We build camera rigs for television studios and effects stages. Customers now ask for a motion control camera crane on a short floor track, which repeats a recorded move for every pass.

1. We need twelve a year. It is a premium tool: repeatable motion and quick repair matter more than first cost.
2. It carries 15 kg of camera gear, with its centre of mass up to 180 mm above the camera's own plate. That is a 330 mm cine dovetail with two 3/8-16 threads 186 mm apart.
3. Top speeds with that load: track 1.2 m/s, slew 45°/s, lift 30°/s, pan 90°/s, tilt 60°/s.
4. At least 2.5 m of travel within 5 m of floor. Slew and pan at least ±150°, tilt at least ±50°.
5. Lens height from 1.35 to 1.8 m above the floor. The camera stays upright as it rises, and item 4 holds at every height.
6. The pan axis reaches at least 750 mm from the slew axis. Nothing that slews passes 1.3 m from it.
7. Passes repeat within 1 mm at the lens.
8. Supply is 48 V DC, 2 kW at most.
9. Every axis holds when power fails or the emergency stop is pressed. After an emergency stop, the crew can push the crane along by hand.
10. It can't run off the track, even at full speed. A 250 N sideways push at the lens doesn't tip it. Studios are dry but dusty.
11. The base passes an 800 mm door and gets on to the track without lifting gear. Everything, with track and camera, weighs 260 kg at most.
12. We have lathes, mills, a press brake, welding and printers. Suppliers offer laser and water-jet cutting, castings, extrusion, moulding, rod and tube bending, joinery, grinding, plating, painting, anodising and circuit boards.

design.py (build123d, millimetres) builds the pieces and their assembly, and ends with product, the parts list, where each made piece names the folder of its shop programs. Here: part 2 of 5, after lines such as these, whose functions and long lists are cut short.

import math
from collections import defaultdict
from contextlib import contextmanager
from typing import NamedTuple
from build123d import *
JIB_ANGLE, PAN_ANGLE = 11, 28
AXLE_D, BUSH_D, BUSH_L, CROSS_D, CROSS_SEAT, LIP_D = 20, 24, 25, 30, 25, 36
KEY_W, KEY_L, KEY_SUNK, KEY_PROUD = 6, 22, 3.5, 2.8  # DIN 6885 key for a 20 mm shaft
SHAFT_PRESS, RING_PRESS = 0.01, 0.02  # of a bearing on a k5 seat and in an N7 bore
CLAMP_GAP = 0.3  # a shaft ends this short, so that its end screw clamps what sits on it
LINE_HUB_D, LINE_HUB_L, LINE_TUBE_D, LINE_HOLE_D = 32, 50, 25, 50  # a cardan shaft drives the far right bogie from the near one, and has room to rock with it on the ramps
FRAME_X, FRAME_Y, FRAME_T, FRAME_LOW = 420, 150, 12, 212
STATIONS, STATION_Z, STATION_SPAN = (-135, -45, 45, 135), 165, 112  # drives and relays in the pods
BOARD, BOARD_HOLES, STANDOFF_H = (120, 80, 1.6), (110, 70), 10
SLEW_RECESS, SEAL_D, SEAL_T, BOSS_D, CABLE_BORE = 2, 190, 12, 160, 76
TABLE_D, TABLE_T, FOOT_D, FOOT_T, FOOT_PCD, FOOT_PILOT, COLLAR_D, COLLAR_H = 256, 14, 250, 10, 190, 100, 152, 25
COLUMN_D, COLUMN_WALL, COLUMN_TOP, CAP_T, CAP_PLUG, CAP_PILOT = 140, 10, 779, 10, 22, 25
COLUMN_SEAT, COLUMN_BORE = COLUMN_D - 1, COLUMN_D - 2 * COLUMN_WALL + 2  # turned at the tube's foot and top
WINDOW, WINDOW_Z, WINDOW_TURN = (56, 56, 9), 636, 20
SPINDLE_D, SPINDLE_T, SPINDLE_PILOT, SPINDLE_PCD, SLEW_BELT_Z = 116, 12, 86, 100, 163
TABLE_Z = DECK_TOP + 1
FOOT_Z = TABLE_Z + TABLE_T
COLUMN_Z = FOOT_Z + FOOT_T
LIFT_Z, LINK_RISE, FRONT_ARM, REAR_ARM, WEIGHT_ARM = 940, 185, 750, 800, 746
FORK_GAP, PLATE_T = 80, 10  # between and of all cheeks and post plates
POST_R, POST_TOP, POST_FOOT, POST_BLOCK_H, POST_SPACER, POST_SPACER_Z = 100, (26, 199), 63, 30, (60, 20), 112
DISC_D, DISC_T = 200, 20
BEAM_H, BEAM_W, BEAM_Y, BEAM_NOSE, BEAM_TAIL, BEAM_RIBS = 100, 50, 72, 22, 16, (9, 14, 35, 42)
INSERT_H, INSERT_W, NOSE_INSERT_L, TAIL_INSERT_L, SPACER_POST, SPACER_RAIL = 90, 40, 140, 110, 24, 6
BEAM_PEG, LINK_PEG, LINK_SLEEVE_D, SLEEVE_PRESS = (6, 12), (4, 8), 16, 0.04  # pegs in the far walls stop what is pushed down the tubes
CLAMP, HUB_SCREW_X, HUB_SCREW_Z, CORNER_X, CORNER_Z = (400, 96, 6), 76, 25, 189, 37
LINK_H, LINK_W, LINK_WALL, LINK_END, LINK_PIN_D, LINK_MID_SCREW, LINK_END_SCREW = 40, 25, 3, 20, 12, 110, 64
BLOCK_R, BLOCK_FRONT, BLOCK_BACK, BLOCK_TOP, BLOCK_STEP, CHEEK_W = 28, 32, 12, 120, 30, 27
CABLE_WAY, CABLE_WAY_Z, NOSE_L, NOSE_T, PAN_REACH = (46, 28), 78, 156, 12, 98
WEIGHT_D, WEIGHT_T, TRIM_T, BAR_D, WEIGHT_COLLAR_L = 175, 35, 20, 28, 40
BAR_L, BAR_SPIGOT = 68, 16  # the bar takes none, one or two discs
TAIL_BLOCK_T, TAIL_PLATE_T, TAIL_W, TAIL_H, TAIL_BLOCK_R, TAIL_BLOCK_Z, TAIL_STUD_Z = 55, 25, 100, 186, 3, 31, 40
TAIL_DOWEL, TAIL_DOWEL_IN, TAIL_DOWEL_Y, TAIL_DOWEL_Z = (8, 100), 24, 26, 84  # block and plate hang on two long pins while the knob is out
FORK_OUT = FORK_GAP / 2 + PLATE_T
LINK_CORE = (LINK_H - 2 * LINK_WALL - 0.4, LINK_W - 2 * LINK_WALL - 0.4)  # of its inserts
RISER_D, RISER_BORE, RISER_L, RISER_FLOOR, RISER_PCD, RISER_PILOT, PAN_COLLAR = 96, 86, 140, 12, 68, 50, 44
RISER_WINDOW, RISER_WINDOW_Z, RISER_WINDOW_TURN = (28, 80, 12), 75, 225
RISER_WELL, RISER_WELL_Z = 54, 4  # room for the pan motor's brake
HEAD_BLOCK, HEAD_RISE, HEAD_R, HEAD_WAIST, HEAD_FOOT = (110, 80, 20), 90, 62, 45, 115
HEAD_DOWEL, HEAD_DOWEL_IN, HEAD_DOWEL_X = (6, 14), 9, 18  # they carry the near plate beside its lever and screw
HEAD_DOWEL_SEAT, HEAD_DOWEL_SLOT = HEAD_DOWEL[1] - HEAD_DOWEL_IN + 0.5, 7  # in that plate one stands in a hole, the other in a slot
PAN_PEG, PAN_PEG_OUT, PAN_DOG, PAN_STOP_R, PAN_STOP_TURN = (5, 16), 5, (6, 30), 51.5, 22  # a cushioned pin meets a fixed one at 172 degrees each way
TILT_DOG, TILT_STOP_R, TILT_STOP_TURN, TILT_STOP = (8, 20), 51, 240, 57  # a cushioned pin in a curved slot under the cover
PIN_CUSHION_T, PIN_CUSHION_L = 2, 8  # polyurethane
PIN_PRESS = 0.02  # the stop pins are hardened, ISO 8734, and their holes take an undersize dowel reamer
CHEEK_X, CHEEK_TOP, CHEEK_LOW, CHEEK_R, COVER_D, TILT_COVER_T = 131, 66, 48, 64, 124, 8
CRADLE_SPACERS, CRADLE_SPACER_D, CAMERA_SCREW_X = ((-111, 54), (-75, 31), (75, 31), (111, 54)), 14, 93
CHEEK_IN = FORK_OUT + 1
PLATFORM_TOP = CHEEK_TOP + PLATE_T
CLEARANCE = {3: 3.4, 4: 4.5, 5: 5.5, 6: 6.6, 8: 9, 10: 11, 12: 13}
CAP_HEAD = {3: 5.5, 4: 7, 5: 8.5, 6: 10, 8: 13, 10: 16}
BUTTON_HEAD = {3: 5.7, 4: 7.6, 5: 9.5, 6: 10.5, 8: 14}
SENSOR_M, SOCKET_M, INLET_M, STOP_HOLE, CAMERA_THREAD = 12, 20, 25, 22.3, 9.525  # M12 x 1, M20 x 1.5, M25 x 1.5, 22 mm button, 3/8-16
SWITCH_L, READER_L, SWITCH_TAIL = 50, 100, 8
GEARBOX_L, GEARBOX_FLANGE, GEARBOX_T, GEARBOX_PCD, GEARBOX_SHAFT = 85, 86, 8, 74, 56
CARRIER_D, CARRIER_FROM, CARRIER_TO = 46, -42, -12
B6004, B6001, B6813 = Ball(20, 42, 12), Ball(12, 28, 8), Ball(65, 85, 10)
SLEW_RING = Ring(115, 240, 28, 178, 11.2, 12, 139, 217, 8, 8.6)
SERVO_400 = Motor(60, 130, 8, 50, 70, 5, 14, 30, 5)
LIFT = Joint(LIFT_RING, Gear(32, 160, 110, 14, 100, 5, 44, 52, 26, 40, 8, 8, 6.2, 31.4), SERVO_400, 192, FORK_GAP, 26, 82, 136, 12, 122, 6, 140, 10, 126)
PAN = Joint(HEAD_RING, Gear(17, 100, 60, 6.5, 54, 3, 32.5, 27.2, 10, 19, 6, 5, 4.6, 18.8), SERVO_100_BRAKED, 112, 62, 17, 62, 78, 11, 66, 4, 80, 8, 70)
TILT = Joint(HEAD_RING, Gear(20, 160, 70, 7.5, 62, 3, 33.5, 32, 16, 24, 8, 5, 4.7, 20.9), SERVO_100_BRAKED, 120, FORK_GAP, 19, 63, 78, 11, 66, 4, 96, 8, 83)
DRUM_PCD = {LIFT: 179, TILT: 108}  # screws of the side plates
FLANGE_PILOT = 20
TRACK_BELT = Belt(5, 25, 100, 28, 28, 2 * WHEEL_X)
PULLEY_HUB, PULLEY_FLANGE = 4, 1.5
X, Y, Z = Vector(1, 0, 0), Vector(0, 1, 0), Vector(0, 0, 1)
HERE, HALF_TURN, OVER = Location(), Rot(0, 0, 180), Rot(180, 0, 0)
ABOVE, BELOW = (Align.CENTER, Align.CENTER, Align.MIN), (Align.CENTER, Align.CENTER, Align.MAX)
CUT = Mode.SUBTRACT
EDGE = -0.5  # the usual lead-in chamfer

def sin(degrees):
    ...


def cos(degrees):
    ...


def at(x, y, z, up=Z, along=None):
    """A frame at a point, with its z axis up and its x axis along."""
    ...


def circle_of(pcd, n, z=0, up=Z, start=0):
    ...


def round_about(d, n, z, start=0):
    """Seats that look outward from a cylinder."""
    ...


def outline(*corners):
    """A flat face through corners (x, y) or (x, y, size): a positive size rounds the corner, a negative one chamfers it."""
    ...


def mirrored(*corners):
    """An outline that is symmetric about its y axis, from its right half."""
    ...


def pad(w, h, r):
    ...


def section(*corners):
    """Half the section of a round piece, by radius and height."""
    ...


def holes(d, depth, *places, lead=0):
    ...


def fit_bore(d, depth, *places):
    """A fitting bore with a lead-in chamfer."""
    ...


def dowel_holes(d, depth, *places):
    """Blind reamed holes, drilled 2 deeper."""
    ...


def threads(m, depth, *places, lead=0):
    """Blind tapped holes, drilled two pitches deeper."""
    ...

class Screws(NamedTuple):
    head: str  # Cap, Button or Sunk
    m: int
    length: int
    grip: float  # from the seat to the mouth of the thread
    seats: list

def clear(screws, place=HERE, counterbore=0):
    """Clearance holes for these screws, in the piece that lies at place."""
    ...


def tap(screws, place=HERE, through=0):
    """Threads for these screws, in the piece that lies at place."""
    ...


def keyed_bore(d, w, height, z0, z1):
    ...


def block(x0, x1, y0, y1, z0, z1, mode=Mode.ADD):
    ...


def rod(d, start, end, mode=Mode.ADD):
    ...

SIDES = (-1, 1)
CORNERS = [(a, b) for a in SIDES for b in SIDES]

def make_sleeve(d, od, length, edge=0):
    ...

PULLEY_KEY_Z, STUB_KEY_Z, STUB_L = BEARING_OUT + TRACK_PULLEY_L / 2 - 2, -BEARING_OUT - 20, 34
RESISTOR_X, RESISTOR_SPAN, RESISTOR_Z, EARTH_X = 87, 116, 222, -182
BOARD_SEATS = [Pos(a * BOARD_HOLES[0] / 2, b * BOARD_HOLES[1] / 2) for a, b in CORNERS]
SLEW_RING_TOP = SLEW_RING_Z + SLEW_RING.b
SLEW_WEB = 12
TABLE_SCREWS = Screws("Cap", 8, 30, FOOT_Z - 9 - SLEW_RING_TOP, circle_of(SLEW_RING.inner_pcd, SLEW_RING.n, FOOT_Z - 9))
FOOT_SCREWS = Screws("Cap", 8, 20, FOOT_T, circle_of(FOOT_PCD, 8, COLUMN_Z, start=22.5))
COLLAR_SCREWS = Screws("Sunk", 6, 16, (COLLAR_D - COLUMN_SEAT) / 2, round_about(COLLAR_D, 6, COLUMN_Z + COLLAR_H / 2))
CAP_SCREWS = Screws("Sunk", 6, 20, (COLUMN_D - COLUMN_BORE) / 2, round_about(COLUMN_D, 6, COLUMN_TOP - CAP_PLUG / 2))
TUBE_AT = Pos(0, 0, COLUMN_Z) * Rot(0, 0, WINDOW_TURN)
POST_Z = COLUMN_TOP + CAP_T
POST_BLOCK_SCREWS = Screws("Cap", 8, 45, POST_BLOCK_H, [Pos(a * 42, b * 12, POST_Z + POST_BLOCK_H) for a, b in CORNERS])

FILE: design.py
def make_slew_table():
    place, low, pilot = Pos(0, 0, TABLE_Z), SLEW_RING_TOP - TABLE_Z, SLEW_RING.d / 2 - 0.02
    with BuildPart() as table:
        revolve(section((CABLE_BORE / 2, low - 5, -1), (pilot, low - 5, EDGE), (pilot, low), (BOSS_D / 2, low, -1), (BOSS_D / 2, 0), (TABLE_D / 2, 0, -1), (TABLE_D / 2, TABLE_T, -2),
                        (FOOT_PILOT / 2, TABLE_T, EDGE), (FOOT_PILOT / 2, TABLE_T - 4), (CABLE_BORE / 2, TABLE_T - 4)), Axis.Z)
        clear(TABLE_SCREWS, place, counterbore=9)
        tap(FOOT_SCREWS, place, through=TABLE_T)
    return table.part


def make_column_foot():
    place, top = Pos(0, 0, FOOT_Z), FOOT_T + COLLAR_H
    with BuildPart() as foot:
        revolve(section((CABLE_BORE / 2, -3), (FOOT_PILOT / 2 - 0.02, -3, EDGE), (FOOT_PILOT / 2 - 0.02, 0), (FOOT_D / 2, 0, -1), (FOOT_D / 2, FOOT_T, -2), (COLLAR_D / 2, FOOT_T), (COLLAR_D / 2, top, -1),
                        (COLUMN_SEAT / 2, top, EDGE), (COLUMN_SEAT / 2, FOOT_T), (CABLE_BORE / 2, FOOT_T, -1)), Axis.Z)
        clear(FOOT_SCREWS, place)
        clear(COLLAR_SCREWS, place)
    return foot.part


def window(size, z, radius):
    """A window with round corners through one wall of a tube, toward -y."""
    extrude(at(0, 0, z, -Y) * pad(*size), radius + 1, mode=CUT)


def make_column_tube():
    r, inside, seat, top = COLUMN_D / 2, COLUMN_D / 2 - COLUMN_WALL, COLUMN_SEAT / 2 - 0.04, COLUMN_TOP - COLUMN_Z
    with BuildPart() as tube:
        revolve(section((inside, 0), (seat, 0, EDGE), (seat, COLLAR_H + 0.5), (r, COLLAR_H + 0.5), (r, top), (COLUMN_BORE / 2, top, EDGE), (COLUMN_BORE / 2, top - CAP_PLUG - 0.5), (inside, top - CAP_PLUG - 0.5)), Axis.Z)
        window(WINDOW, WINDOW_Z - COLUMN_Z, COLUMN_D / 2)
        tap(COLLAR_SCREWS, TUBE_AT, through=COLUMN_WALL)
        clear(CAP_SCREWS, TUBE_AT)
    return tube.part


def make_column_cap():
    place, plug = Pos(0, 0, COLUMN_TOP), COLUMN_BORE / 2 - 0.04
    with BuildPart() as cap:
        revolve(section((0, -CAP_PLUG), (plug, -CAP_PLUG, -1), (plug, 0), (COLUMN_D / 2, 0), (COLUMN_D / 2, CAP_T, -1), (CAP_PILOT / 2 - 0.02, CAP_T), (CAP_PILOT / 2 - 0.02, CAP_T + 4, EDGE), (0, CAP_T + 4)), Axis.Z)
        tap(CAP_SCREWS, place)
        holes(8, CAP_T + CAP_PLUG, *[Pos(seat.position.X, seat.position.Y, CAP_T) for seat in POST_BLOCK_SCREWS.seats])
    return cap.part


# ================================================================ strain wave joints: z is the output's way, 0 the housing's face
def ring_screws(j):
    return Screws("Cap", j.ring.m, 25 if j is LIFT else 20, j.ring.b - j.ring.sink, circle_of(j.ring.outer_pcd, j.ring.n, -j.ring.sink))


def flange_screws(j):
    grip = j.flange_t - j.ring.m - 0.5
    return Screws("Cap", j.ring.m, 16, grip, circle_of(j.ring.inner_pcd, j.ring.n, grip))


def cup_screws(j):
    grip = 0.084 * j.gear.pd
    return Screws("Cap", j.gear.boss_m, 20 if j is LIFT else 12, grip, circle_of(j.gear.boss_pcd, j.gear.boss_n, -j.cup_at - grip, -Z))


def spline_screws(j):
    return Screws("Cap", j.gear.m, 25 if j is LIFT else 12, j.gear.w, circle_of(j.gear.pcd, 12, -j.spline_at - j.gear.w, -Z))


def motor_screws(motor):
    return Screws("Cap", motor.m, 16 if motor.m == 5 else 12, motor.flange, circle_of(motor.pcd, 4, -motor.flange, -Z, 45))


def adapter_screws(j):
    back = j.length + j.adapter_t if j is TILT else j.motor_at
    return Screws("Sunk" if j is TILT else "Cap", j.motor.m, 20 if j is LIFT else 16, j.adapter_t, circle_of(j.adapter_pcd, 4, -back, -Z))


def drum_screws(j, side):
    """Through the near (1) or far (-1) side plate."""
    return Screws("Sunk", 5 if j is LIFT else 4, 20, PLATE_T, circle_of(DRUM_PCD[j], 6, side * FORK_OUT - FORK_GAP / 2, Z * side, 0 if j is LIFT else 30))


def output_screws(j):
    grip, head, length, n = {LIFT: (DISC_T, "Sunk", 30, 12), PAN: (HEAD_BLOCK[2], "Cap", 30, 6), TILT: (PLATE_T + TILT_COVER_T, "Sunk", 25, 12)}[j]
    return Screws(head, j.flange_m, length, grip, circle_of(j.flange_pcd, n, j.flange_t + grip, start=30))


RISER_TOP_SCREWS = Screws("Sunk", 4, 12, (RISER_D - RISER_BORE) / 2, round_about(RISER_D, 4, -PAN_COLLAR - 6, 45))
PAN_STOP_AT = Rot(0, 0, PAN_STOP_TURN) * Pos(PAN_STOP_R, 0)  # on the housing and on the head block, which face opposite ways


def make_housing(j):
    relief, web, cup = (j.ring.pitch + j.ring.roller) // 2 + 1, j.spline_at - 4 * j.gear.m + 1, math.ceil(j.gear.pd / 2 + 1.5)
    inside = [(j.ring.od / 2, 0, EDGE), (j.ring.od / 2, -j.ring.b), (relief, -j.ring.b), (relief, -web), (cup, -web), (cup, -j.spline_at), (j.gear.od / 2, -j.spline_at)]
    if j is TILT:
        inside += [(j.gear.od / 2, -j.length, EDGE)]
    else:
        inside += [(j.gear.od / 2, j.adapter_t - j.motor_at, EDGE), (j.adapter_d / 2, j.adapter_t - j.motor_at), (j.adapter_d / 2, -j.length, EDGE)]
    if j is PAN:
        outside = [(RISER_BORE / 2 - 0.03, -j.length, EDGE), (RISER_BORE / 2 - 0.03, -PAN_COLLAR), (j.od / 2, -PAN_COLLAR, -6), (j.od / 2, 0, -1)]
    else:
        outside = [(j.od / 2, -j.length, EDGE), (j.od / 2, 0, EDGE)]
    with BuildPart() as housing:
        revolve(section(*inside, *outside), Axis.Z)
        for screws in (ring_screws(j), spline_screws(j), adapter_screws(j)):
            tap(screws)
        for screws in [RISER_TOP_SCREWS] if j is PAN else [drum_screws(j, side) for side in SIDES]:
            tap(screws)
        if j is PAN:
            dowel_holes(PAN_PEG[0] - PIN_PRESS, PAN_PEG[1] - PAN_PEG_OUT, PAN_STOP_AT)
    return housing.part


def make_output_flange(j):
    land, pilot, neck = j.ring.pitch / 2 - j.ring.roller / 2 - 1, j.ring.d / 2 - 0.01, j.gear.boss / 2
    with BuildPart() as flange:
        revolve(section((0, j.flange_t + 3), (FLANGE_PILOT / 2 - 0.02, j.flange_t + 3, EDGE), (FLANGE_PILOT / 2 - 0.02, j.flange_t), (j.flange_d / 2, j.flange_t, EDGE), (j.flange_d / 2, 1, EDGE), (land, 1), (land, 0),
                        (pilot, 0), (pilot, -6), (pilot - 0.5, -6.5), (pilot - 0.5, 1.5 - j.cup_at), (neck, 1.5 - j.cup_at), (neck, -j.cup_at), (j.gear.bore / 2 - 0.01, -j.cup_at), (j.gear.bore / 2 - 0.01, -j.cup_at - 2.5, EDGE), (0, -j.cup_at - 2.5)), Axis.Z)
        clear(flange_screws(j), counterbore=j.ring.m + 0.5)
        tap(cup_screws(j))
        tap(output_screws(j), through=j.flange_t)
    return flange.part


def make_adapter(j):
    """Centres the motor in the housing's bore; the tilt one also carries the far cheek's bearing."""
    face, bore = -j.motor_at, j.motor.pilot / 2
    if j is TILT:
        pilot, back, end, room = j.gear.od / 2 - 0.02, -j.length - j.adapter_t, -j.length - PLATE_T - 1 - B6813.b, 29.5
        corners = [(bore, face + j.adapter_t), (pilot, face + j.adapter_t, EDGE), (pilot, -j.length), (j.adapter_d / 2, -j.length, EDGE), (j.adapter_d / 2, back, EDGE), (35, back), (35, end + B6813.b),
                   ((B6813.d + SHAFT_PRESS) / 2, end + B6813.b), ((B6813.d + SHAFT_PRESS) / 2, end, EDGE), (room, end, EDGE), (room, face), (bore, face, EDGE)]
    else:
        corners = [(bore, face + j.adapter_t), (j.adapter_d / 2 - 0.02, face + j.adapter_t, EDGE), (j.adapter_d / 2 - 0.02, face, EDGE), (bore, face, EDGE)]
    with BuildPart() as adapter:
        revolve(section(*corners), Axis.Z)
        clear(adapter_screws(j))
        tap(motor_screws(j.motor), Pos(0, 0, j.motor_at), through=j.adapter_t)
    return adapter.part


def make_lift_housing():
    return make_housing(LIFT)


def make_pan_housing():
    return make_housing(PAN)


def make_tilt_housing():
    return make_housing(TILT)


def make_lift_flange():
    return make_output_flange(LIFT)


def make_pan_flange():
    return make_output_flange(PAN)


def make_tilt_flange():
    return make_output_flange(TILT)


def make_lift_adapter():
    return make_adapter(LIFT)


def make_pan_adapter():
    return make_adapter(PAN)


def make_tilt_adapter():
    return make_adapter(TILT)


# ================================================================ post and jib
LIFT_AT = at(0, -FORK_GAP / 2, LIFT_Z, -Y)
SIDE_PLATE_AT = {1: HERE, -1: Pos(0, 0, -FORK_GAP) * Rot(0, 180, 0)}  # near and far plate on a drum
POST_FOOT_SCREWS = Screws("Button", 8, 25, PLATE_T, [Pos(a * 30, POST_Z + 18 - LIFT_Z, PLATE_T) for a in SIDES])
POST_SPACER_SCREWS = Screws("Sunk", 6, 25, PLATE_T, [Pos(a * 22, POST_SPACER_Z, PLATE_T) for a in SIDES])
LIFT_SWITCHES = [(a * 35, 132) for a in SIDES]  # the link covers one just past each end of the lift
LIFT_SWITCH_AT = [LIFT_AT * SIDE_PLATE_AT[-1] * Pos(x, y, LINK_W / 2 + 3 - FORK_GAP / 2) for x, y in LIFT_SWITCHES]
POST_BLOCK_AT, POST_SPACER_AT = Pos(0, 0, POST_Z), Pos(0, 0, LIFT_Z + POST_SPACER_Z)
JIB_AT = Pos(0, 0, LIFT_Z) * Rot(0, -JIB_ANGLE, 0)
LINK_AT = Pos(0, 0, LINK_RISE) * JIB_AT
BEAM_AT = at(0, -BEAM_Y - BEAM_W / 2, 0, -Y)  # on the jib; x to the tail, y up, z to the near side
CLAMP_OUT = BEAM_W / 2 + CLAMP[2]
CLIP_AT = {(x, b): JIB_AT * at(x, -BEAM_Y, b * 25, Y) for x in (-205, -610) for b in SIDES}  # on the beam's far face
HUB_SCREWS = Screws("Sunk", 8, 70, BEAM_W + CLAMP[2], [Pos(a * HUB_SCREW_X, k * HUB_SCREW_Z, CLAMP_OUT) for a in SIDES for k in (-1, 0, 1)])
CORNER_SCREWS = Screws("Sunk", 6, 25, CLAMP_OUT - INSERT_W / 2, [Pos(a * CORNER_X, b * CORNER_Z, CLAMP_OUT) for a, b in CORNERS])
NOSE_INSERT_SCREWS = Screws("Button", 6, 20, (BEAM_W - INSERT_W) / 2, [Pos(100 - FRONT_ARM, b * CORNER_Z, BEAM_W / 2) for b in SIDES])
SPACER_END, LINK_CENTRE_END = CORNER_X + SPACER_POST / 2, LINK_MID_SCREW + 12
SPACER_WINDOWS = [(x0 + SPACER_POST / 2, x1 - SPACER_POST / 2) for x0, x1 in ((-CORNER_X, -HUB_SCREW_X), (-HUB_SCREW_X, HUB_SCREW_X), (HUB_SCREW_X, CORNER_X))]
BEAM_PEG_AT, LINK_PEG_AT = at(SPACER_END + BEAM_PEG[0] / 2, 0, -BEAM_W / 2, -Z), at(LINK_CENTRE_END + LINK_PEG[0] / 2, 0, -LINK_W / 2, -Z)
LINK_SCREWS = Screws("Button", 6, 16, (LINK_W - LINK_CORE[1]) / 2, [Pos(x, 0, LINK_W / 2) for x in (LINK_END_SCREW - FRONT_ARM, -LINK_MID_SCREW, LINK_MID_SCREW, REAR_ARM - LINK_END_SCREW)])
NOSE_AT = Pos(-FRONT_ARM * cos(JIB_ANGLE), 0, LIFT_Z - FRONT_ARM * sin(JIB_ANGLE)) * HALF_TURN  # x points away from the column
TAIL_AT = Pos(REAR_ARM * cos(JIB_ANGLE), 0, LIFT_Z + REAR_ARM * sin(JIB_ANGLE))
CHEEK_AT = [at(0, b * FORK_GAP / 2, 0, Y * b, X * -b) for b in SIDES]
GUSSET_AT = [at(0, y, 0, -Y) for y in (-FORK_GAP / 2, FORK_OUT)]
FORK_SCREWS = Screws("Sunk", 6, 25, PLATE_T, [place * Pos(0, z, PLATE_T) for place in CHEEK_AT for z in (48, 105)])
GUSSET_SCREWS = Screws("Sunk", 6, 25, PLATE_T, [at(23, b * FORK_OUT, z, Y * b) for b in SIDES for z in (42, 70, 98)])
NOSE_PLATE_SCREWS = Screws("Button", 5, 25, NOSE_T, [Pos(x, b * (FORK_OUT - PLATE_T / 2), BLOCK_TOP) for x in (44, 128) for b in SIDES])
NOSE_END_SCREWS = Screws("Cap", 6, 60, BLOCK_BACK + BLOCK_FRONT, [at(-BLOCK_BACK, y, BLOCK_TOP - NOSE_T / 2, -X) for y in (-30, 0, 30)])
TAIL_DOWEL_AT = [at(BLOCK_FRONT, b * TAIL_DOWEL_Y, TAIL_DOWEL_Z, X) for b in SIDES]
RISER_AT, RISER_TURN = Pos(PAN_REACH, 0, BLOCK_TOP), Rot(0, 0, RISER_WINDOW_TURN)
VIDEO_PLUG_AT = NOSE_AT * Pos(NOSE_L + 20, 25, 98)
RISER_SCREWS = Screws("Cap", 6, 20, NOSE_T, circle_of(RISER_PCD, 4, -NOSE_T, -Z, 45))


def make_post_plate(side):
    with BuildPart() as plate:
        with BuildSketch():
            Circle(POST_R)
            add(mirrored((POST_R * cos(22), POST_R * sin(22)), (*POST_TOP, 8)))
            add(mirrored((POST_FOOT, POST_Z - LIFT_Z, 2), (POST_FOOT, 0)))  # it stands on the column's cap
            Circle((LIFT.flange_d if side > 0 else LIFT.adapter_d) / 2 + 1.5, mode=CUT)
            add(mirrored((30, 126, 9), (0, 181, 9)), mode=CUT)
        extrude(amount=PLATE_T)
        fit_bore(LINK_SLEEVE_D, PLATE_T, Pos(0, LINK_RISE, PLATE_T))
        clear(drum_screws(LIFT, side), SIDE_PLATE_AT[side])
        clear(POST_FOOT_SCREWS)
        clear(POST_SPACER_SCREWS)
        if side < 0:
            holes(SENSOR_M, PLATE_T, *[Pos(x, y, PLATE_T) for x, y in LIFT_SWITCHES])
    return plate.part


def make_near_post_plate():
    return make_post_plate(1)


def make_far_post_plate():
    return make_post_plate(-1)


def make_post_block():
    with BuildPart() as piece:
        Box(2 * POST_FOOT, FORK_GAP, POST_BLOCK_H, align=ABOVE)
        fit_bore(CAP_PILOT, POST_BLOCK_H, OVER)
        clear(POST_BLOCK_SCREWS, POST_BLOCK_AT)
        for place in SIDE_PLATE_AT.values():
            tap(POST_FOOT_SCREWS, (LIFT_AT * place).inverse() * POST_BLOCK_AT)
    return piece.part


def make_post_spacer():
    with BuildPart() as piece:
        Box(POST_SPACER[0], FORK_GAP, POST_SPACER[1])
        for place in SIDE_PLATE_AT.values():
            tap(POST_SPACER_SCREWS, (LIFT_AT * place).inverse() * POST_SPACER_AT)
    return piece.part


def make_hub_disc():
    with BuildPart() as disc:
        revolve(section((FLANGE_PILOT / 2, 0, EDGE), (DISC_D / 2, 0, -1), (DISC_D / 2, DISC_T, -1.5), (FLANGE_PILOT / 2, DISC_T)), Axis.Z)
        clear(output_screws(LIFT), Pos(0, 0, LIFT.flange_t))
        tap(HUB_SCREWS, Pos(0, 0, -BEAM_W / 2 - DISC_T), through=DISC_T)
        holes(8, DISC_T, *[Pos(a * 30, -80, DISC_T) for a in SIDES])  # M8, for the stay that holds the jib while the lift's motor is out
    return disc.part


def beam_section():
    with BuildSketch() as profile:
        RectangleRounded(BEAM_H, BEAM_W, 2)
        RectangleRounded(INSERT_H + 0.4, INSERT_W + 0.4, 0.6, mode=CUT)
        with Locations(*[(a * x, b * BEAM_W / 2) for a, b in CORNERS for x in BEAM_RIBS]):
            Rectangle(1.8, 1.8, rotation=45, mode=CUT)
    return profile.sketch


def make_beam():
    with BuildPart() as beam:
        extrude(Plane.YZ.offset(-FRONT_ARM - BEAM_NOSE) * beam_section(), FRONT_ARM + BEAM_NOSE + REAR_ARM + BEAM_TAIL)
        holes(AXLE_D + 0.2, BEAM_W, Pos(-FRONT_ARM, 0, BEAM_W / 2), Pos(REAR_ARM, 0, BEAM_W / 2))
        holes(BAR_SPIGOT + 0.2, BEAM_W, Pos(WEIGHT_ARM, 0, BEAM_W / 2))
        fit_bore(BEAM_PEG[0], BEAM_PEG[1], BEAM_PEG_AT)
        holes(CLEARANCE[8], CLAMP_OUT + BEAM_W / 2, *HUB_SCREWS.seats)
        holes(CLEARANCE[6], CLAMP_OUT - INSERT_W / 2, *CORNER_SCREWS.seats)
        clear(NOSE_INSERT_SCREWS)
    return beam.part


def make_clamp_plate():
    with BuildPart() as plate:
        extrude(mirrored((CLAMP[0] / 2, -CLAMP[1] / 2, 4), (CLAMP[0] / 2, CLAMP[1] / 2, 4)), CLAMP[2])
        for screws in (HUB_SCREWS, CORNER_SCREWS):
            clear(screws, Pos(0, 0, BEAM_W / 2))
    return plate.part


def make_beam_spacer():  # a ladder that keeps the screws from crushing the beam
    with BuildPart() as spacer:
        with BuildSketch():
            add(pad(2 * SPACER_END, INSERT_H, -3))
            for x0, x1 in SPACER_WINDOWS:
                add(Pos((x0 + x1) / 2, 0) * pad(x1 - x0, INSERT_H - 2 * SPACER_RAIL, 12), mode=CUT)
        extrude(amount=INSERT_W / 2, both=True)
        holes(CLEARANCE[HUB_SCREWS.m], CLAMP_OUT + INSERT_W / 2, *HUB_SCREWS.seats)
        tap(CORNER_SCREWS)
    return spacer.part


def make_nose_insert():
    with BuildPart() as insert:
        block(-BEAM_NOSE, NOSE_INSERT_L - BEAM_NOSE, -INSERT_H / 2, INSERT_H / 2, -INSERT_W / 2, INSERT_W / 2)
        fit_bore(AXLE_D, INSERT_W, at(0, 0, -INSERT_W / 2, -Z))
        tap(NOSE_INSERT_SCREWS, Pos(-FRONT_ARM, 0, 0))
    return insert.part


def make_tail_insert():  # also the weight bar's seat
    with BuildPart() as insert:
        block(BEAM_TAIL - TAIL_INSERT_L, BEAM_TAIL, -INSERT_H / 2, INSERT_H / 2, -INSERT_W / 2, INSERT_W / 2)
        fit_bore(AXLE_D, INSERT_W, at(0, 0, -INSERT_W / 2, -Z))
        fit_bore(BAR_SPIGOT, INSERT_W, at(WEIGHT_ARM - REAR_ARM, 0, -INSERT_W / 2, -Z))
    return insert.part


PIVOT_SEAT, LINK_SEAT = AXLE_D - 0.01, LINK_PIN_D - 0.01  # ground g5; their rings are clamped


def make_pivot_pin():
    """z runs from the jib's centre line to the near side."""
    start, end, r = CLAMP_GAP - FORK_GAP / 2, BEAM_Y + BEAM_W - CLAMP_GAP, PIVOT_SEAT / 2
    with BuildPart() as pin:
        revolve(section((0, start), (r, start, EDGE), (r, FORK_GAP / 2), (13.5, FORK_GAP / 2, EDGE), (13.5, BEAM_Y, EDGE), (r, BEAM_Y), (r, end, EDGE), (0, end)), Axis.Z)
        threads(8, 20, Pos(0, 0, end), at(0, 0, start, -Z))
    return pin.part


def make_bearing_spacer():  # between a pivot's outer rings
    return make_sleeve(36, B6004.od - 0.2, FORK_GAP - 2 * B6004.b, EDGE)


def make_inner_spacer():  # between a pivot's inner rings
    return make_sleeve(AXLE_D + 0.5, 26, FORK_GAP - 2 * B6004.b, EDGE)


def make_pivot_block():
    with BuildPart() as piece:
        extrude(Plane.XZ * outline((-BLOCK_R, -BLOCK_R), (BLOCK_FRONT, -BLOCK_R), (BLOCK_FRONT, BLOCK_TOP), (-BLOCK_BACK, BLOCK_TOP), (-BLOCK_BACK, BLOCK_STEP, 11), (-BLOCK_R, BLOCK_STEP)), FORK_GAP / 2, both=True)
        fit_bore(B6004.od - RING_PRESS, FORK_GAP / 2, *[at(0, b * FORK_GAP / 2, 0, Y * b) for b in SIDES])
        with BuildSketch(Plane.YZ):  # cable way
            with Locations((0, CABLE_WAY_Z)):
                SlotOverall(*CABLE_WAY, rotation=90)
        extrude(amount=BLOCK_FRONT, both=True, mode=CUT)
        for screws in (FORK_SCREWS, GUSSET_SCREWS):
            tap(screws)
        holes(KNOB_M, BLOCK_FRONT + BLOCK_R, at(BLOCK_FRONT, 0, TAIL_STUD_Z, X))
        dowel_holes(TAIL_DOWEL[0], TAIL_DOWEL_IN, *TAIL_DOWEL_AT)
        holes(CLEARANCE[NOSE_END_SCREWS.m], NOSE_END_SCREWS.grip, *NOSE_END_SCREWS.seats)
    return piece.part


def make_fork_cheek():
    with BuildPart() as cheek:
        with BuildSketch():
            Circle(BLOCK_R)
            add(mirrored((CHEEK_W / 2, 0), (CHEEK_W / 2, LINK_RISE + 17, 3)))
            Circle(LIP_D / 2, mode=CUT)
        extrude(amount=PLATE_T)
        fit_bore(LINK_SLEEVE_D, PLATE_T, Pos(0, LINK_RISE, PLATE_T))
        clear(FORK_SCREWS, CHEEK_AT[0])
    return cheek.part


def make_link_tube():
    with BuildPart() as tube:
        with BuildSketch(Plane.YZ.offset(-FRONT_ARM - LINK_END)):
            Rectangle(LINK_H, LINK_W)
            Rectangle(LINK_H - 2 * LINK_WALL, LINK_W - 2 * LINK_WALL, mode=CUT)
        extrude(amount=FRONT_ARM + REAR_ARM + 2 * LINK_END)
        holes(22, LINK_W, *[Pos(x, 0, LINK_W / 2) for x in (-FRONT_ARM, 0, REAR_ARM)])
        clear(LINK_SCREWS)
        fit_bore(LINK_PEG[0], LINK_PEG[1], LINK_PEG_AT)
    return tube.part


def make_link_insert(start, screws):
    end, half = screws[-1] + 12, LINK_CORE[0] / 2
    with BuildPart() as insert:
        extrude(outline((start, -half), (end, -half, -2), (end, half, -2), (start, half)), LINK_CORE[1] / 2, both=True)
        fit_bore(B6001.od - RING_PRESS, LINK_CORE[1] / 2, *[at(0, 0, a * LINK_CORE[1] / 2, Z * a) for a in SIDES])
        holes(LINK_SCREWS.m, LINK_CORE[1], *[Pos(x, 0, LINK_CORE[1] / 2) for x in screws])
    return insert.part


def make_link_centre_insert():
    return make_link_insert(-LINK_CENTRE_END, (-LINK_MID_SCREW, LINK_MID_SCREW))


def make_link_end_insert():
    return make_link_insert(-LINK_END, (LINK_END_SCREW,))


def make_link_pin():
    end = FORK_OUT - CLAMP_GAP
    with BuildPart() as pin:
        revolve(section((0, -end), (LINK_SEAT / 2, -end, EDGE), (LINK_SEAT / 2, end, EDGE), (0, end)), Axis.Z)
        threads(6, 16, *[at(0, 0, a * end, Z * a) for a in SIDES])
    return pin.part


def make_link_sleeve():  # pressed into a cheek from outside, over the pin and up to the bearing
    bore, seat, length = LINK_PIN_D / 2 + 0.03, (LINK_SLEEVE_D + SLEEVE_PRESS) / 2, FORK_OUT - B6001.b
    with BuildPart() as sleeve:
        revolve(section((bore, 0, -0.3), (seat - 0.3, 0, -0.3), (seat - 0.3, length - PLATE_T - 0.3), (seat, length - PLATE_T), (seat, length, -0.3), (bore, length)), Axis.Z)
    return sleeve.part


def make_gusset():
    top = BLOCK_TOP - NOSE_T
    with BuildPart() as plate:
        extrude(outline((14, top), (14, 34, 2), (42, 20, 6), (NOSE_L, top - 14, 4), (NOSE_L, top)), PLATE_T)
        for place in GUSSET_AT:  # it suits either side
            clear(GUSSET_SCREWS, place)
        tap(NOSE_PLATE_SCREWS, GUSSET_AT[0])
    return plate.part


NOSE_PLATE_AT = Pos(0, 0, BLOCK_TOP - NOSE_T)


def make_nose_plate():
    with BuildPart() as plate:
        extrude(outline((BLOCK_FRONT, -FORK_OUT), (NOSE_L, -FORK_OUT, 2), (NOSE_L, FORK_OUT, 2), (BLOCK_FRONT, FORK_OUT)), NOSE_T)
        fit_bore(RISER_PILOT, NOSE_T, Pos(PAN_REACH, 0, NOSE_T))
        clear(NOSE_PLATE_SCREWS, NOSE_PLATE_AT)
        clear(RISER_SCREWS, RISER_AT.inverse() * NOSE_PLATE_AT)
        tap(NOSE_END_SCREWS, NOSE_PLATE_AT)
    return plate.part

def make_riser():
    with BuildPart() as riser:
        revolve(section((20, -4), (RISER_PILOT / 2 - 0.03, -4, EDGE), (RISER_PILOT / 2 - 0.03, 0), (RISER_D / 2, 0, EDGE), (RISER_D / 2, RISER_L, EDGE), (RISER_BORE / 2, RISER_L, EDGE), (RISER_BORE / 2, RISER_FLOOR),
                        (RISER_WELL / 2, RISER_FLOOR), (RISER_WELL / 2, RISER_WELL_Z), (20, RISER_WELL_Z)), Axis.Z)
        window(RISER_WINDOW, RISER_WINDOW_Z, RISER_D / 2)
        tap(RISER_SCREWS, RISER_TURN, through=RISER_FLOOR)
        clear(RISER_TOP_SCREWS, Pos(0, 0, -RISER_L - PAN_COLLAR) * RISER_TURN)
    return riser.part


# weights: z runs from the beam's far face to the near side
WEIGHT_OUT = BEAM_W + WEIGHT_T + WEIGHT_COLLAR_L
KNOB_D, KNOB_H, KNOB_M, WEIGHT_STUD, TAIL_STUD = 52, 26, 12, 55, 110


def make_weight_bar():
    """Its shoulder and an end screw clamp the beam and the trim disc."""
    start, end, spigot = CLAMP_GAP - TRIM_T, BEAM_W + BAR_L, BAR_SPIGOT / 2 - 0.02
    with BuildPart() as bar:
        revolve(section((0, start), (spigot, start, EDGE), (spigot, BEAM_W), (BAR_D / 2, BEAM_W, EDGE), (BAR_D / 2, end, -1), (0, end)), Axis.Z)
        threads(8, 20, at(0, 0, start, -Z))
        threads(KNOB_M, WEIGHT_STUD - 3, Pos(0, 0, end))
    return bar.part


def make_weight_disc():
    half = [(15, WEIGHT_T / 2, -1), (30, WEIGHT_T / 2, 1), (32, WEIGHT_T / 2 - 7), (66, WEIGHT_T / 2 - 7), (68, WEIGHT_T / 2, 1), (WEIGHT_D / 2, WEIGHT_T / 2, 4)]
    with BuildPart() as disc:
        revolve(section(*half, *[(c[0], -c[1], *c[2:]) for c in reversed(half)]), Axis.Z)
    return disc.part


def make_trim_disc():
    with BuildPart() as disc:
        Cylinder(WEIGHT_D / 2, TRIM_T, align=ABOVE)
        holes(BAR_SPIGOT + 0.5, TRIM_T, Pos(0, 0, TRIM_T))
        holes(29, TRIM_T, Pos(REAR_ARM - WEIGHT_ARM, 0, TRIM_T))  # the tail's pivot pin passes through
    return disc.part


def make_weight_collar():
    with BuildPart() as collar:
        revolve(section((BAR_D / 2 + 0.25, 0, EDGE), (22, 0, -1), (22, WEIGHT_COLLAR_L, -3), (6.5, WEIGHT_COLLAR_L), (6.5, WEIGHT_COLLAR_L - 6), (BAR_D / 2 + 0.25, WEIGHT_COLLAR_L - 6)), Axis.Z)
    return collar.part


def make_knob(stud):
    with BuildPart() as knob:
        Cylinder(14, 8, align=ABOVE)
        with BuildSketch(Plane.XY.offset(6)) as grip:
            Circle(20)
            with PolarLocations(KNOB_D / 2 - 13, 3, 60):
                Circle(13)
            fillet(grip.vertices(), 10)
        extrude(amount=KNOB_H - 6)
        fillet(knob.edges().group_by(Axis.Z)[-1], 5)
        Cylinder(KNOB_M / 2, stud, align=BELOW)
    return knob.part


def make_tail_slab(thickness):
    """x runs from its front face to the back."""
    with BuildPart() as slab:
        with BuildSketch():
            with Locations((thickness / 2, 0)):
                RectangleRounded(thickness, TAIL_W, TAIL_BLOCK_R)
        extrude(amount=TAIL_H / 2, both=True)
        holes(CLEARANCE[KNOB_M], thickness, at(thickness, 0, TAIL_STUD_Z - TAIL_BLOCK_Z, X))
        holes(TAIL_DOWEL[0] + 0.5, thickness, *[Pos(thickness - BLOCK_FRONT, 0, -TAIL_BLOCK_Z) * place for place in TAIL_DOWEL_AT])
    return slab.part


def make_tail_block():
    return make_tail_slab(TAIL_BLOCK_T)


def make_tail_plate():
    return make_tail_slab(TAIL_PLATE_T)


# ================================================================ head: x to the camera's back, 0 on the tilt axis
PAN_AT = NOSE_AT * RISER_AT * Pos(0, 0, RISER_L + PAN_COLLAR)
PAN_OUT_AT = PAN_AT * Rot(0, 0, 180 + PAN_ANGLE)
HEAD_BLOCK_Z = -HEAD_RISE - HEAD_BLOCK[2]
HEAD_AT = PAN_OUT_AT * Pos(0, 0, PAN.flange_t - HEAD_BLOCK_Z)
TILT_AT = at(0, -FORK_GAP / 2, 0, -Y)
HEAD_FOOT_SCREWS = Screws("Button", 6, 20, PLATE_T, [Pos(a * 42, HEAD_BLOCK_Z + HEAD_BLOCK[2] / 2, PLATE_T) for a in SIDES])
HEAD_DOWEL_AT = [Pos(a * HEAD_DOWEL_X, HEAD_BLOCK_Z + HEAD_BLOCK[2] / 2) for a in SIDES]
TILT_STOP_AT = Rot(0, 0, TILT_STOP_TURN) * Pos(TILT_STOP_R, 0)
CRADLE_AT = {1: at(0, -CHEEK_IN, 0, -Y), -1: at(0, CHEEK_IN, 0, Y, -X)}
SPACER_SCREWS = Screws("Button", 6, 20, PLATE_T, [Pos(x, z, PLATE_T) for x, z in CRADLE_SPACERS])
SOCKET_LEAN, SOCKET_FOOT, SOCKET_BACK, SOCKET_FACE, SOCKET_T = 25, -47, -34, 36, 15  # the tilt lead's socket looks forward and down
SOCKET_AT = at(SOCKET_FOOT - SOCKET_FACE / 2 * sin(SOCKET_LEAN), 0, SOCKET_FACE / 2 * cos(SOCKET_LEAN) - HEAD_RISE, Vector(-cos(SOCKET_LEAN), 0, -sin(SOCKET_LEAN)))
SOCKET_SCREWS = Screws("Cap", 4, 30, HEAD_BLOCK[2], [at((SOCKET_FOOT + SOCKET_BACK) / 2, b * 20, HEAD_BLOCK_Z, -Z) for b in SIDES])
HEAD_WIRE_HOLE = (12.5, -75)  # in the far plate
PLATFORM_SCREWS = Screws("Cap", 4, 16, PLATE_T - 4.5, [Pos(x, b * (CHEEK_IN + PLATE_T / 2), PLATFORM_TOP - 4.5) for b in SIDES for x in (-92, -48, 48, 92)])


def make_head_block():
    with BuildPart() as piece:
        Box(*HEAD_BLOCK, align=ABOVE)
        fit_bore(FLANGE_PILOT, HEAD_BLOCK[2], OVER)
        clear(output_screws(PAN), Pos(0, 0, PAN.flange_t))
        clear(SOCKET_SCREWS, Pos(0, 0, HEAD_BLOCK_Z))
        for place in SIDE_PLATE_AT.values():
            tap(HEAD_FOOT_SCREWS, (TILT_AT * place).inverse() * Pos(0, 0, HEAD_BLOCK_Z))
        dowel_holes(HEAD_DOWEL[0], HEAD_DOWEL_IN, *[Pos(0, 0, -HEAD_BLOCK_Z) * TILT_AT * place for place in HEAD_DOWEL_AT])
        fit_bore(PAN_DOG[0] - PIN_PRESS, HEAD_BLOCK[2], PAN_STOP_AT * OVER)
    return piece.part


def make_socket_block():
    x, z = SOCKET_FOOT - SOCKET_FACE * sin(SOCKET_LEAN), SOCKET_FACE * cos(SOCKET_LEAN) - HEAD_RISE
    with BuildPart() as piece:
        extrude(Plane.XZ * outline((SOCKET_FOOT, -HEAD_RISE), (SOCKET_BACK, -HEAD_RISE), (SOCKET_BACK, 8 - HEAD_RISE), (x + SOCKET_T * cos(SOCKET_LEAN), z + SOCKET_T * sin(SOCKET_LEAN)), (x, z)), FORK_GAP / 2 - 1, both=True)
        holes(SOCKET_M, SOCKET_FACE, SOCKET_AT)
        tap(SOCKET_SCREWS)
    return piece.part


def make_head_plate(side):
    with BuildPart() as plate:
        with BuildSketch():
            Circle(HEAD_R)
            add(mirrored((HEAD_BLOCK[0] / 2, -HEAD_FOOT, 1), (HEAD_BLOCK[0] / 2, -HEAD_RISE, 1), (HEAD_WAIST, -HEAD_RISE, 2), (HEAD_R * cos(12), -HEAD_R * sin(12))))
            Circle((TILT.flange_d if side > 0 else TILT.adapter_d) / 2 + 0.5, mode=CUT)
        extrude(amount=PLATE_T)
        clear(drum_screws(TILT, side), SIDE_PLATE_AT[side])
        clear(HEAD_FOOT_SCREWS)
        if side < 0:
            holes(HEAD_WIRE_HOLE[0], PLATE_T, Pos(0, HEAD_WIRE_HOLE[1], PLATE_T))
        else:
            dowel_holes(HEAD_DOWEL[0], HEAD_DOWEL_SEAT, HEAD_DOWEL_AT[0] * OVER)
            with BuildSketch():
                with Locations(HEAD_DOWEL_AT[1]):
                    SlotOverall(HEAD_DOWEL_SLOT, HEAD_DOWEL[0])
            extrude(amount=HEAD_DOWEL_SEAT, mode=CUT)
            fit_bore(TILT_DOG[0] - PIN_PRESS, PLATE_T, TILT_STOP_AT * Pos(0, 0, PLATE_T))
    return plate.part


def make_near_head_plate():
    return make_head_plate(1)


def make_far_head_plate():
    return make_head_plate(-1)


def make_cheek(side):
    with BuildPart() as cheek:
        with BuildSketch():
            Circle(CHEEK_R)
            add(mirrored((CHEEK_R * cos(8), -CHEEK_R * sin(8)), (CHEEK_R + 4, 10, 15), (CHEEK_X, CHEEK_LOW, 4), (CHEEK_X, CHEEK_TOP)))
            with Locations((-side * 72, 53)):
                SlotOverall(30, 8, mode=CUT)  # for a cable tie
            if side > 0:
                SlotArc(Edge.make_circle(TILT_STOP_R, start_angle=TILT_STOP_TURN - TILT_STOP, end_angle=TILT_STOP_TURN + TILT_STOP), TILT_DOG[0] + 2 * PIN_CUSHION_T + 0.8, mode=CUT)
        extrude(amount=PLATE_T)
        fit_bore(FLANGE_PILOT if side > 0 else B6813.od - RING_PRESS, PLATE_T, OVER if side > 0 else Pos(0, 0, PLATE_T))
        if side > 0:
            holes(CLEARANCE[TILT.flange_m], PLATE_T, *circle_of(TILT.flange_pcd, 12, PLATE_T))
        clear(SPACER_SCREWS)
        tap(PLATFORM_SCREWS, CRADLE_AT[side])
    return cheek.part


def make_near_cheek():
    return make_cheek(1)


def make_far_cheek():
    return make_cheek(-1)


def make_tilt_cover():
    with BuildPart() as cover:
        revolve(section((0, -3), (FLANGE_PILOT / 2 - 0.02, -3, EDGE), (FLANGE_PILOT / 2 - 0.02, 0), (COVER_D / 2, 0, EDGE), (COVER_D / 2, TILT_COVER_T, -2), (0, TILT_COVER_T)), Axis.Z)
        clear(output_screws(TILT), Pos(0, 0, TILT.flange_t + PLATE_T))
    return cover.part


def make_cradle_spacer():
    with BuildPart() as spacer:
        revolve(section((0, -CHEEK_IN), (CRADLE_SPACER_D / 2, -CHEEK_IN, EDGE), (CRADLE_SPACER_D / 2, CHEEK_IN, EDGE), (0, CHEEK_IN)), Axis.Z)
        threads(6, 14, *[at(0, 0, a * CHEEK_IN, Z * a) for a in SIDES])
    return spacer.part


def make_platform():
    with BuildPart() as plate:
        extrude(mirrored((CHEEK_X, -CHEEK_IN - PLATE_T, 2), (CHEEK_X, CHEEK_IN + PLATE_T, 2)), PLATE_T)
        clear(PLATFORM_SCREWS, Pos(0, 0, CHEEK_TOP), counterbore=4.5)
        holes(10.2, PLATE_T, *[Pos(a * CAMERA_SCREW_X, 0, PLATE_T) for a in SIDES])  # for 3/8-16 camera screws
    return plate.part


# ================================================================ bought parts
def make_screw(head, m, length):
    corners = {"Cap": lambda: [(m / 2, 0), (CAP_HEAD[m] / 2, 0), (CAP_HEAD[m] / 2, m, -m / 10), (0, m)],
               "Button": lambda: [(m / 2, 0), (BUTTON_HEAD[m] / 2, 0), (BUTTON_HEAD[m] / 2, 0.1 * m), (0.42 * BUTTON_HEAD[m], 0.33 * m), (0.38 * m, 0.55 * m), (0, 0.55 * m)],
               "Sunk": lambda: [(m / 2, -0.62 * m), (1.12 * m, 0), (0, 0)]}[head]()
    with BuildPart() as screw:
        revolve(section((0, -length), (m / 2, -length, -m / 10), *corners), Axis.Z)
        with BuildSketch(Plane.XY.offset(corners[-1][1])):
            RegularPolygon((0.4 if head == "Cap" else 0.31) * m, 6, major_radius=False)
        extrude(amount=-0.4 * m, mode=CUT)
    return screw.part


def make_pin(d, length):
    with BuildPart() as pin:
        Cylinder(d / 2, length, align=BELOW)
    return pin.part


def make_dowel(d, length):
    with BuildPart() as dowel:
        revolve(section((0, 0), (d / 2, 0, -d / 10), (d / 2, length, -d / 10), (0, length)), Axis.Z)
    return dowel.part


def make_cushion(d, od, length):
    return make_sleeve(d - 0.04, od, length)


def make_hole_plug():
    """Its bead snaps behind the frame plate."""
    r, bead, end = LINE_HOLE_D / 2 - 0.1, 0.6, -FRAME_T - 3
    with BuildPart() as plug:
        revolve(section((0, 2), (r + 2, 2, -1), (r + 2, 0), (r, 0), (r, -FRAME_T), (r + bead, -FRAME_T - 0.2), (r - 0.4, end), (r - 1.2, end), (r - 1.2, 0), (0, 0)), Axis.Z)
    return plug.part


def make_nut(m, flats, height, insert=0):
    with BuildPart() as nut:
        with BuildSketch():
            RegularPolygon(flats / 2, 6, major_radius=False)
            Circle(m / 2, mode=CUT)
        extrude(amount=height)
        if insert:  # the nylon ring of a lock nut
            revolve(section((m / 2, height), (flats / 2 - 0.5, height), (flats / 2 - 0.5, height + insert, -1), (m / 2, height + insert)), Axis.Z)
    return nut.part


def make_camera_screw():
    with BuildPart() as screw:
        revolve(section((0, -22), (CAMERA_THREAD / 2, -22, -1), (CAMERA_THREAD / 2, 0), (8, 0), (8, 5, -1), (0, 5)), Axis.Z)
        block(-9, 9, -1, 1, 3, 5, CUT)
    return screw.part


def make_lever():
    with BuildPart() as lever:
        revolve(section((0, -20), (3, -20, EDGE), (3, 0), (5.5, 0), (5.5, 5), (7, 6), (7, 20, 3), (0, 20)), Axis.Z)
        extrude(Plane.XZ * outline((0, 11), (48, 22, 2), (48, 28, 2), (0, 19)), 4, both=True)
    return lever.part


def make_ball_ring(ball, inner):
    step = 0.32 * (ball.od - ball.d)
    return make_sleeve(ball.d, ball.d + step, ball.b) if inner else make_sleeve(ball.d + step + 0.04, ball.od, ball.b, -0.3)


def make_roller_ring(ring, inner):
    """The row of crossed rollers is drawn as a ridge on the inner ring."""
    p, h, c = ring.pitch / 2, ring.roller * 0.707, ring.b / 2
    with BuildPart() as piece:
        if inner:
            revolve(section((ring.d / 2, 0, EDGE), (p - 0.25, 0), (p - 0.25, c - h), (p, c - h), (p + h, c), (p, c + h), (p - 0.25, c + h), (p - 0.25, ring.b), (ring.d / 2, ring.b, EDGE)), Axis.Z)
            holes(ring.m, ring.b, *circle_of(ring.inner_pcd, ring.n, ring.b))
        else:
            revolve(section((p + 0.25, 0), (ring.od / 2, 0, -0.8), (ring.od / 2, ring.b, -0.8), (p + 0.25, ring.b), (p + 0.25, c + h), (p + 0.25 + h, c), (p + 0.25, c - h)), Axis.Z)
            holes(CLEARANCE[ring.m], ring.b, *circle_of(ring.outer_pcd, ring.n, ring.b))
            holes(CAP_HEAD[ring.m] + 1, ring.sink, *circle_of(ring.outer_pcd, ring.n, ring.b))
    return piece.part


def make_circular_spline(gear):
    with BuildPart() as ring:  # the fine teeth are drawn as smooth faces
        revolve(section((0.501 * gear.pd, 0), (gear.od / 2, 0, -0.6), (gear.od / 2, gear.w, -0.6), (0.501 * gear.pd, gear.w)), Axis.Z)
        holes(gear.m + 0.5, gear.w, *circle_of(gear.pcd, 12, gear.w))
    return ring.part


def make_flexspline(gear):
    r, t, low, b = 0.4965 * gear.pd, 0.012 * gear.pd, -gear.cup, gear.boss / 2
    with BuildPart() as cup:
        revolve(section((gear.bore / 2, low), (b, low), (b, low + t / 2), (r - 4 * t, low + t / 2), (r - t / 2, low + 4 * t), (r - t / 2, -t), (r, 0), (r, gear.w), (r - 1.5 * t, gear.w),
                        (r - 1.5 * t, low + 4.5 * t), (r - 4.5 * t, low + 1.5 * t), (b, low + 1.5 * t), (b, low + 7 * t), (gear.bore / 2, low + 7 * t)), Axis.Z)
        holes(CLEARANCE[gear.boss_m], 7 * t, *circle_of(gear.boss_pcd, gear.boss_n, low + 7 * t))
    return cup.part


def set_screw_seat(j):
    return at(0, j.motor.shaft / 2, j.gear.w + j.gear.proud / 2, Y)


def make_wave_generator(j):
    gear, ball, mid = j.gear, 0.07 * j.gear.pd, 0.41 * j.gear.pd
    with BuildPart() as plug:
        revolve(section((0, 0), (0.475 * gear.pd, 0), (0.475 * gear.pd, gear.w - 0.3), (mid + 0.4 * ball, gear.w - 0.3), (mid + 0.4 * ball, gear.w / 2), (mid - 0.4 * ball, gear.w / 2),
                        (mid - 0.4 * ball, gear.w - 0.3), (gear.hub / 2, gear.w - 0.3), (gear.hub / 2, gear.w + gear.proud), (0, gear.w + gear.proud)), Axis.Z)
        with Locations(*circle_of(2 * mid, 23, gear.w / 2)):
            Cylinder(ball / 2, ball / 2, align=ABOVE)  # balls of the thin bearing
        keyed_bore(j.motor.shaft, j.motor.key, 0.46 * j.motor.key, 0, gear.w + gear.proud)
        holes(j.motor.m - 1, gear.hub / 2, set_screw_seat(j) * Pos(0, 0, (gear.hub - j.motor.shaft) / 2))
    return plug.part


def square(side, corner):
    return mirrored((side / 2, -side / 2, corner), (side / 2, side / 2, corner))


def make_servo_case(motor):
    """Stator, brake and encoder in their case, behind the flange on z = 0."""
    s, cap = motor.side, 0.27 * motor.length
    with BuildPart() as case:
        extrude(square(s, 3), -motor.flange)
        extrude(square(s, -0.1 * s), cap + 1 - motor.length)
        extrude(square(s - 3, -0.1 * s), cap - motor.length)
        extrude(Pos(0, 0, cap - motor.length) * square(s, -0.1 * s), -cap)
        holes(1.9 * motor.m, motor.length, *circle_of(motor.pcd, 4, -motor.flange, start=45))
        with Locations(*circle_of(motor.pcd + 2.4 * motor.m, 4, -motor.flange, start=45)):
            Cylinder(1.45 * motor.m, motor.length, align=BELOW, mode=CUT)
        Cylinder(motor.pilot / 2 - 0.01, 3, align=ABOVE)
        holes(CLEARANCE[motor.m], motor.flange, *circle_of(motor.pcd, 4, start=45))
        holes(motor.shaft + 0.1, 0.6 * motor.length + 3.2, Pos(0, 0, 3))
        holes(s / 2 + 0.6, 0.35 * motor.length + 0.2, Pos(0, 0, 0.1 - 0.15 * motor.length))  # the stator's bore
        if s > 50:  # hybrid socket with its plug
            rod(22, (s / 2 - 1, 0, 18 - motor.length), (s / 2 + 14, 0, 18 - motor.length))
        else:
            rod(14, (0, 0, -motor.length), (0, 0, -motor.length - 6))
    return case.part


def make_servo_shaft(motor):
    with BuildPart() as shaft:
        revolve(section((0, -0.6 * motor.length), (motor.shaft / 2, -0.6 * motor.length), (motor.shaft / 2, motor.reach, EDGE), (0, motor.reach)), Axis.Z)
        block(0, motor.shaft / 2 + 0.4 * motor.key, -motor.key / 2, motor.key / 2, 8, motor.reach - 2)
        rod(motor.side / 2, (0, 0, -0.5 * motor.length), (0, 0, -0.15 * motor.length))  # the rotor with its magnets
    return shaft.part


def make_gearbox_case():
    """The output flange lies on z = 0, the motor behind."""
    side = SERVO_400.side
    with BuildPart() as case:
        Cylinder(GEARBOX_FLANGE / 2, GEARBOX_T, align=BELOW)
        extrude(square(side, -3), -GEARBOX_L)
        Cylinder(LIP_D / 2 - 0.02, 2.5, align=ABOVE)
        holes(CLEARANCE[5], GEARBOX_T, *circle_of(GEARBOX_PCD, 4))
        holes(26.1, GEARBOX_L + 2.5, Pos(0, 0, 2.5))
        holes(CARRIER_D + 0.2, CARRIER_TO - CARRIER_FROM + 10.3, Pos(0, 0, CARRIER_TO + 0.1))
        holes(SERVO_400.pilot, 4, at(0, 0, -GEARBOX_L, -Z))
        holes(5, 12, *circle_of(SERVO_400.pcd, 4, -GEARBOX_L, -Z, 45))
    return case.part


def make_gearbox_input():
    with BuildPart() as sleeve:
        rod(26, (0, 0, 5 - GEARBOX_L), (0, 0, CARRIER_FROM - 1))
        rod(36, (0, 0, CARRIER_FROM - 10.1), (0, 0, CARRIER_FROM - 0.1))
        rod(10, (0, 0, CARRIER_FROM - 1), (0, 0, CARRIER_FROM + 6))  # the sun wheel
        keyed_bore(SERVO_400.shaft, SERVO_400.key, 2.3, -GEARBOX_L, 32 - GEARBOX_L)
    return sleeve.part


def make_gearbox_output(hollow):
    motor = SERVO_400
    with BuildPart() as output:
        rod(26, (0, 0, CARRIER_TO), (0, 0, -0.5))
        rod(CARRIER_D, (0, 0, CARRIER_FROM), (0, 0, CARRIER_TO))  # the planet carrier
        holes(10.2, 6.5, at(0, 0, CARRIER_FROM, -Z))
        if hollow:
            keyed_bore(motor.shaft, motor.key, 2.3, -STUB_L, 0)
        else:
            rod(16, (0, 0, -1), (0, 0, GEARBOX_SHAFT))
            block(0, 10, -2.5, 2.5, 20, GEARBOX_SHAFT - 2)
    return output.part


def belt_lean(belt):
    r1, r2 = (n * belt.pitch / (2 * math.pi) for n in (belt.n1, belt.n2))
    lean = math.asin((r1 - r2) / belt.centres)
    return r1, r2, lean, belt.centres * math.cos(lean)


def make_belt(belt):
    """Round pulley 1 at the origin and pulley 2 on +x."""
    r1, r2, lean, run = belt_lean(belt)
    p, wrap = belt.pitch, r2 * (math.pi - 2 * lean)

    def point(s, h):  # s along the pitch line from the top of pulley 1, h outside it
        if s < run:
            return (r1 + h) * math.sin(lean) + s * math.cos(lean), (r1 + h) * math.cos(lean) - s * math.sin(lean)
        if s < run + wrap:
            t = math.pi / 2 - lean - (s - run) / r2
            return belt.centres + (r2 + h) * math.cos(t), (r2 + h) * math.sin(t)
        if (s := s - run - wrap) < run:
            return belt.centres + (r2 + h) * math.sin(lean) - s * math.cos(lean), -(r2 + h) * math.cos(lean) - s * math.sin(lean)
        t = lean - math.pi / 2 - (s - run) / r1
        return (r1 + h) * math.cos(t), (r1 + h) * math.sin(t)

    land, back = -0.1 * p, 0.21 * p
    teeth = [point((k + 0.5 + u) * p, land - h * p) for k in range(belt.teeth) for u, h in ((-0.3, 0), (-0.17, 0.36), (0.17, 0.36), (0.3, 0))]
    a, b = point(0, back), point(run, back)
    with BuildPart() as piece:
        with BuildLine() as smooth:
            Line(a, b)
            ThreePointArc(b, (belt.centres + r2 + back, 0), (b[0], -b[1]))
            Line((b[0], -b[1]), (a[0], -a[1]))
            ThreePointArc((a[0], -a[1]), (-r1 - back, 0), a)
        extrude(Face(smooth.wire(), [Wire.make_polygon(teeth)]), belt.width / 2, both=True)
    return piece.part


def make_pulley(belt, second=False):
    """The hub's face lies on z = 0; its grooves take the belt's teeth as drawn."""
    r1, r2, lean, run = belt_lean(belt)
    n, r, p, face = (belt.n2, r2, belt.pitch, belt.width + 2) if second else (belt.n1, r1, belt.pitch, belt.width + 2)
    phase = 90 - math.degrees(lean + (p / 2 - run) / r if second else lean - p / 2 / r)
    tip, top = r - 0.105 * p, PULLEY_HUB + 2 * PULLEY_FLANGE + face
    grooves = [(h * cos(t := phase + 360 * (k + u) / n), h * sin(t)) for k in range(n) for u, h in ((-0.34, tip), (-0.25, tip - 0.42 * p), (0.25, tip - 0.42 * p), (0.34, tip))]
    with BuildPart() as pulley:
        Cylinder(SPINDLE_D / 2 if second else 13.5, PULLEY_HUB, align=ABOVE)
        with Locations((0, 0, PULLEY_HUB), (0, 0, top - PULLEY_FLANGE)):
            Cylinder(r + 0.45 * p, PULLEY_FLANGE, align=ABOVE)
        extrude(Pos(0, 0, PULLEY_HUB + PULLEY_FLANGE) * outline(*grooves), face)
        if second:
            holes(SPINDLE_PILOT, top, Pos(0, 0, top))
            holes(2 * r - 24, top - SLEW_WEB, Pos(0, 0, top))
            holes(CLEARANCE[6], SLEW_WEB, *circle_of(SPINDLE_PCD, 6, SLEW_WEB))
        elif belt is TRACK_BELT:
            keyed_bore(AXLE_D, KEY_W, KEY_PROUD, 0, top)
        else:
            keyed_bore(16, 5, 2.3, 0, top)
            holes(5, r, at(0, r, top / 2, Y))
    return pulley.part


def make_seal():
    with BuildPart() as seal:
        revolve(section((SEAL_D / 2, 0), (SEAL_D / 2, SEAL_T), (BOSS_D / 2 + 3, SEAL_T), (BOSS_D / 2, 4), (BOSS_D / 2 + 3, 2), (BOSS_D / 2 + 5, SEAL_T - 3), (SEAL_D / 2 - 3, SEAL_T - 3), (SEAL_D / 2 - 3, 0)), Axis.Z)
    return seal.part


def make_sensor(length):
    """The sensing face lies on z = 0."""
    with BuildPart() as sensor:
        revolve(section((0, 0), (SENSOR_M / 2, 0, EDGE), (SENSOR_M / 2, length), (4, length), (4, length + SWITCH_TAIL), (0, length + SWITCH_TAIL)), Axis.Z)
    return sensor.part


def make_module(width, height, fins=0):
    """A drive, relay or converter with two feet, and its terminals toward +y."""
    with BuildPart() as module:
        Box(width, STATION_SPAN + 10, 4, align=ABOVE)
        Box(width, STATION_SPAN - 14, height, align=ABOVE)
        block(-width / 2 + 4, width / 2 - 4, 0, STATION_SPAN / 2 - 6, 14, height - 4)
        if fins:
            with Locations((0, -12, height)):
                with GridLocations(width / fins, 0, fins, 1):
                    Box(2, 70, 8, align=ABOVE)
        holes(CLEARANCE[4], 4, *[Pos(0, a * STATION_SPAN / 2, 4) for a in SIDES])
        block(-CLEARANCE[4] / 2, CLEARANCE[4] / 2, -STATION_SPAN, -STATION_SPAN / 2, 0, 4, CUT)  # the open lower foot lets it lift out under the lid
    return module.part


def make_resistor():
    with BuildPart() as resistor:
        Box(RESISTOR_SPAN + 20, 40, 15, align=ABOVE)
        holes(5, 11, *[at(a * RESISTOR_SPAN / 2, 0, 0, -Z) for a in SIDES])
    return resistor.part


def make_board():
    with BuildPart() as board:
        Box(*BOARD, align=ABOVE)
        holes(3.2, BOARD[2], *[Pos(0, 0, BOARD[2]) * seat for seat in BOARD_SEATS])
    return board.part


def make_standoff():
    with BuildPart() as standoff:
        with BuildSketch():
            RegularPolygon(2.75, 6, major_radius=False)
        extrude(amount=STANDOFF_H)
        Cylinder(1.5, 6, align=BELOW)
        holes(3, 7, Pos(0, 0, STANDOFF_H))
    return standoff.part


def make_socket(m):  # its contacts and coding keys aren't drawn
    with BuildPart() as socket:
        revolve(section((0, -12), (m / 2, -12), (m / 2, 0), (0.65 * m, 0), (0.65 * m, 4), (0.56 * m, 4), (0.56 * m, 16, EDGE), (0.4 * m, 16), (0.4 * m, 6), (0, 6)), Axis.Z)
    return socket.part
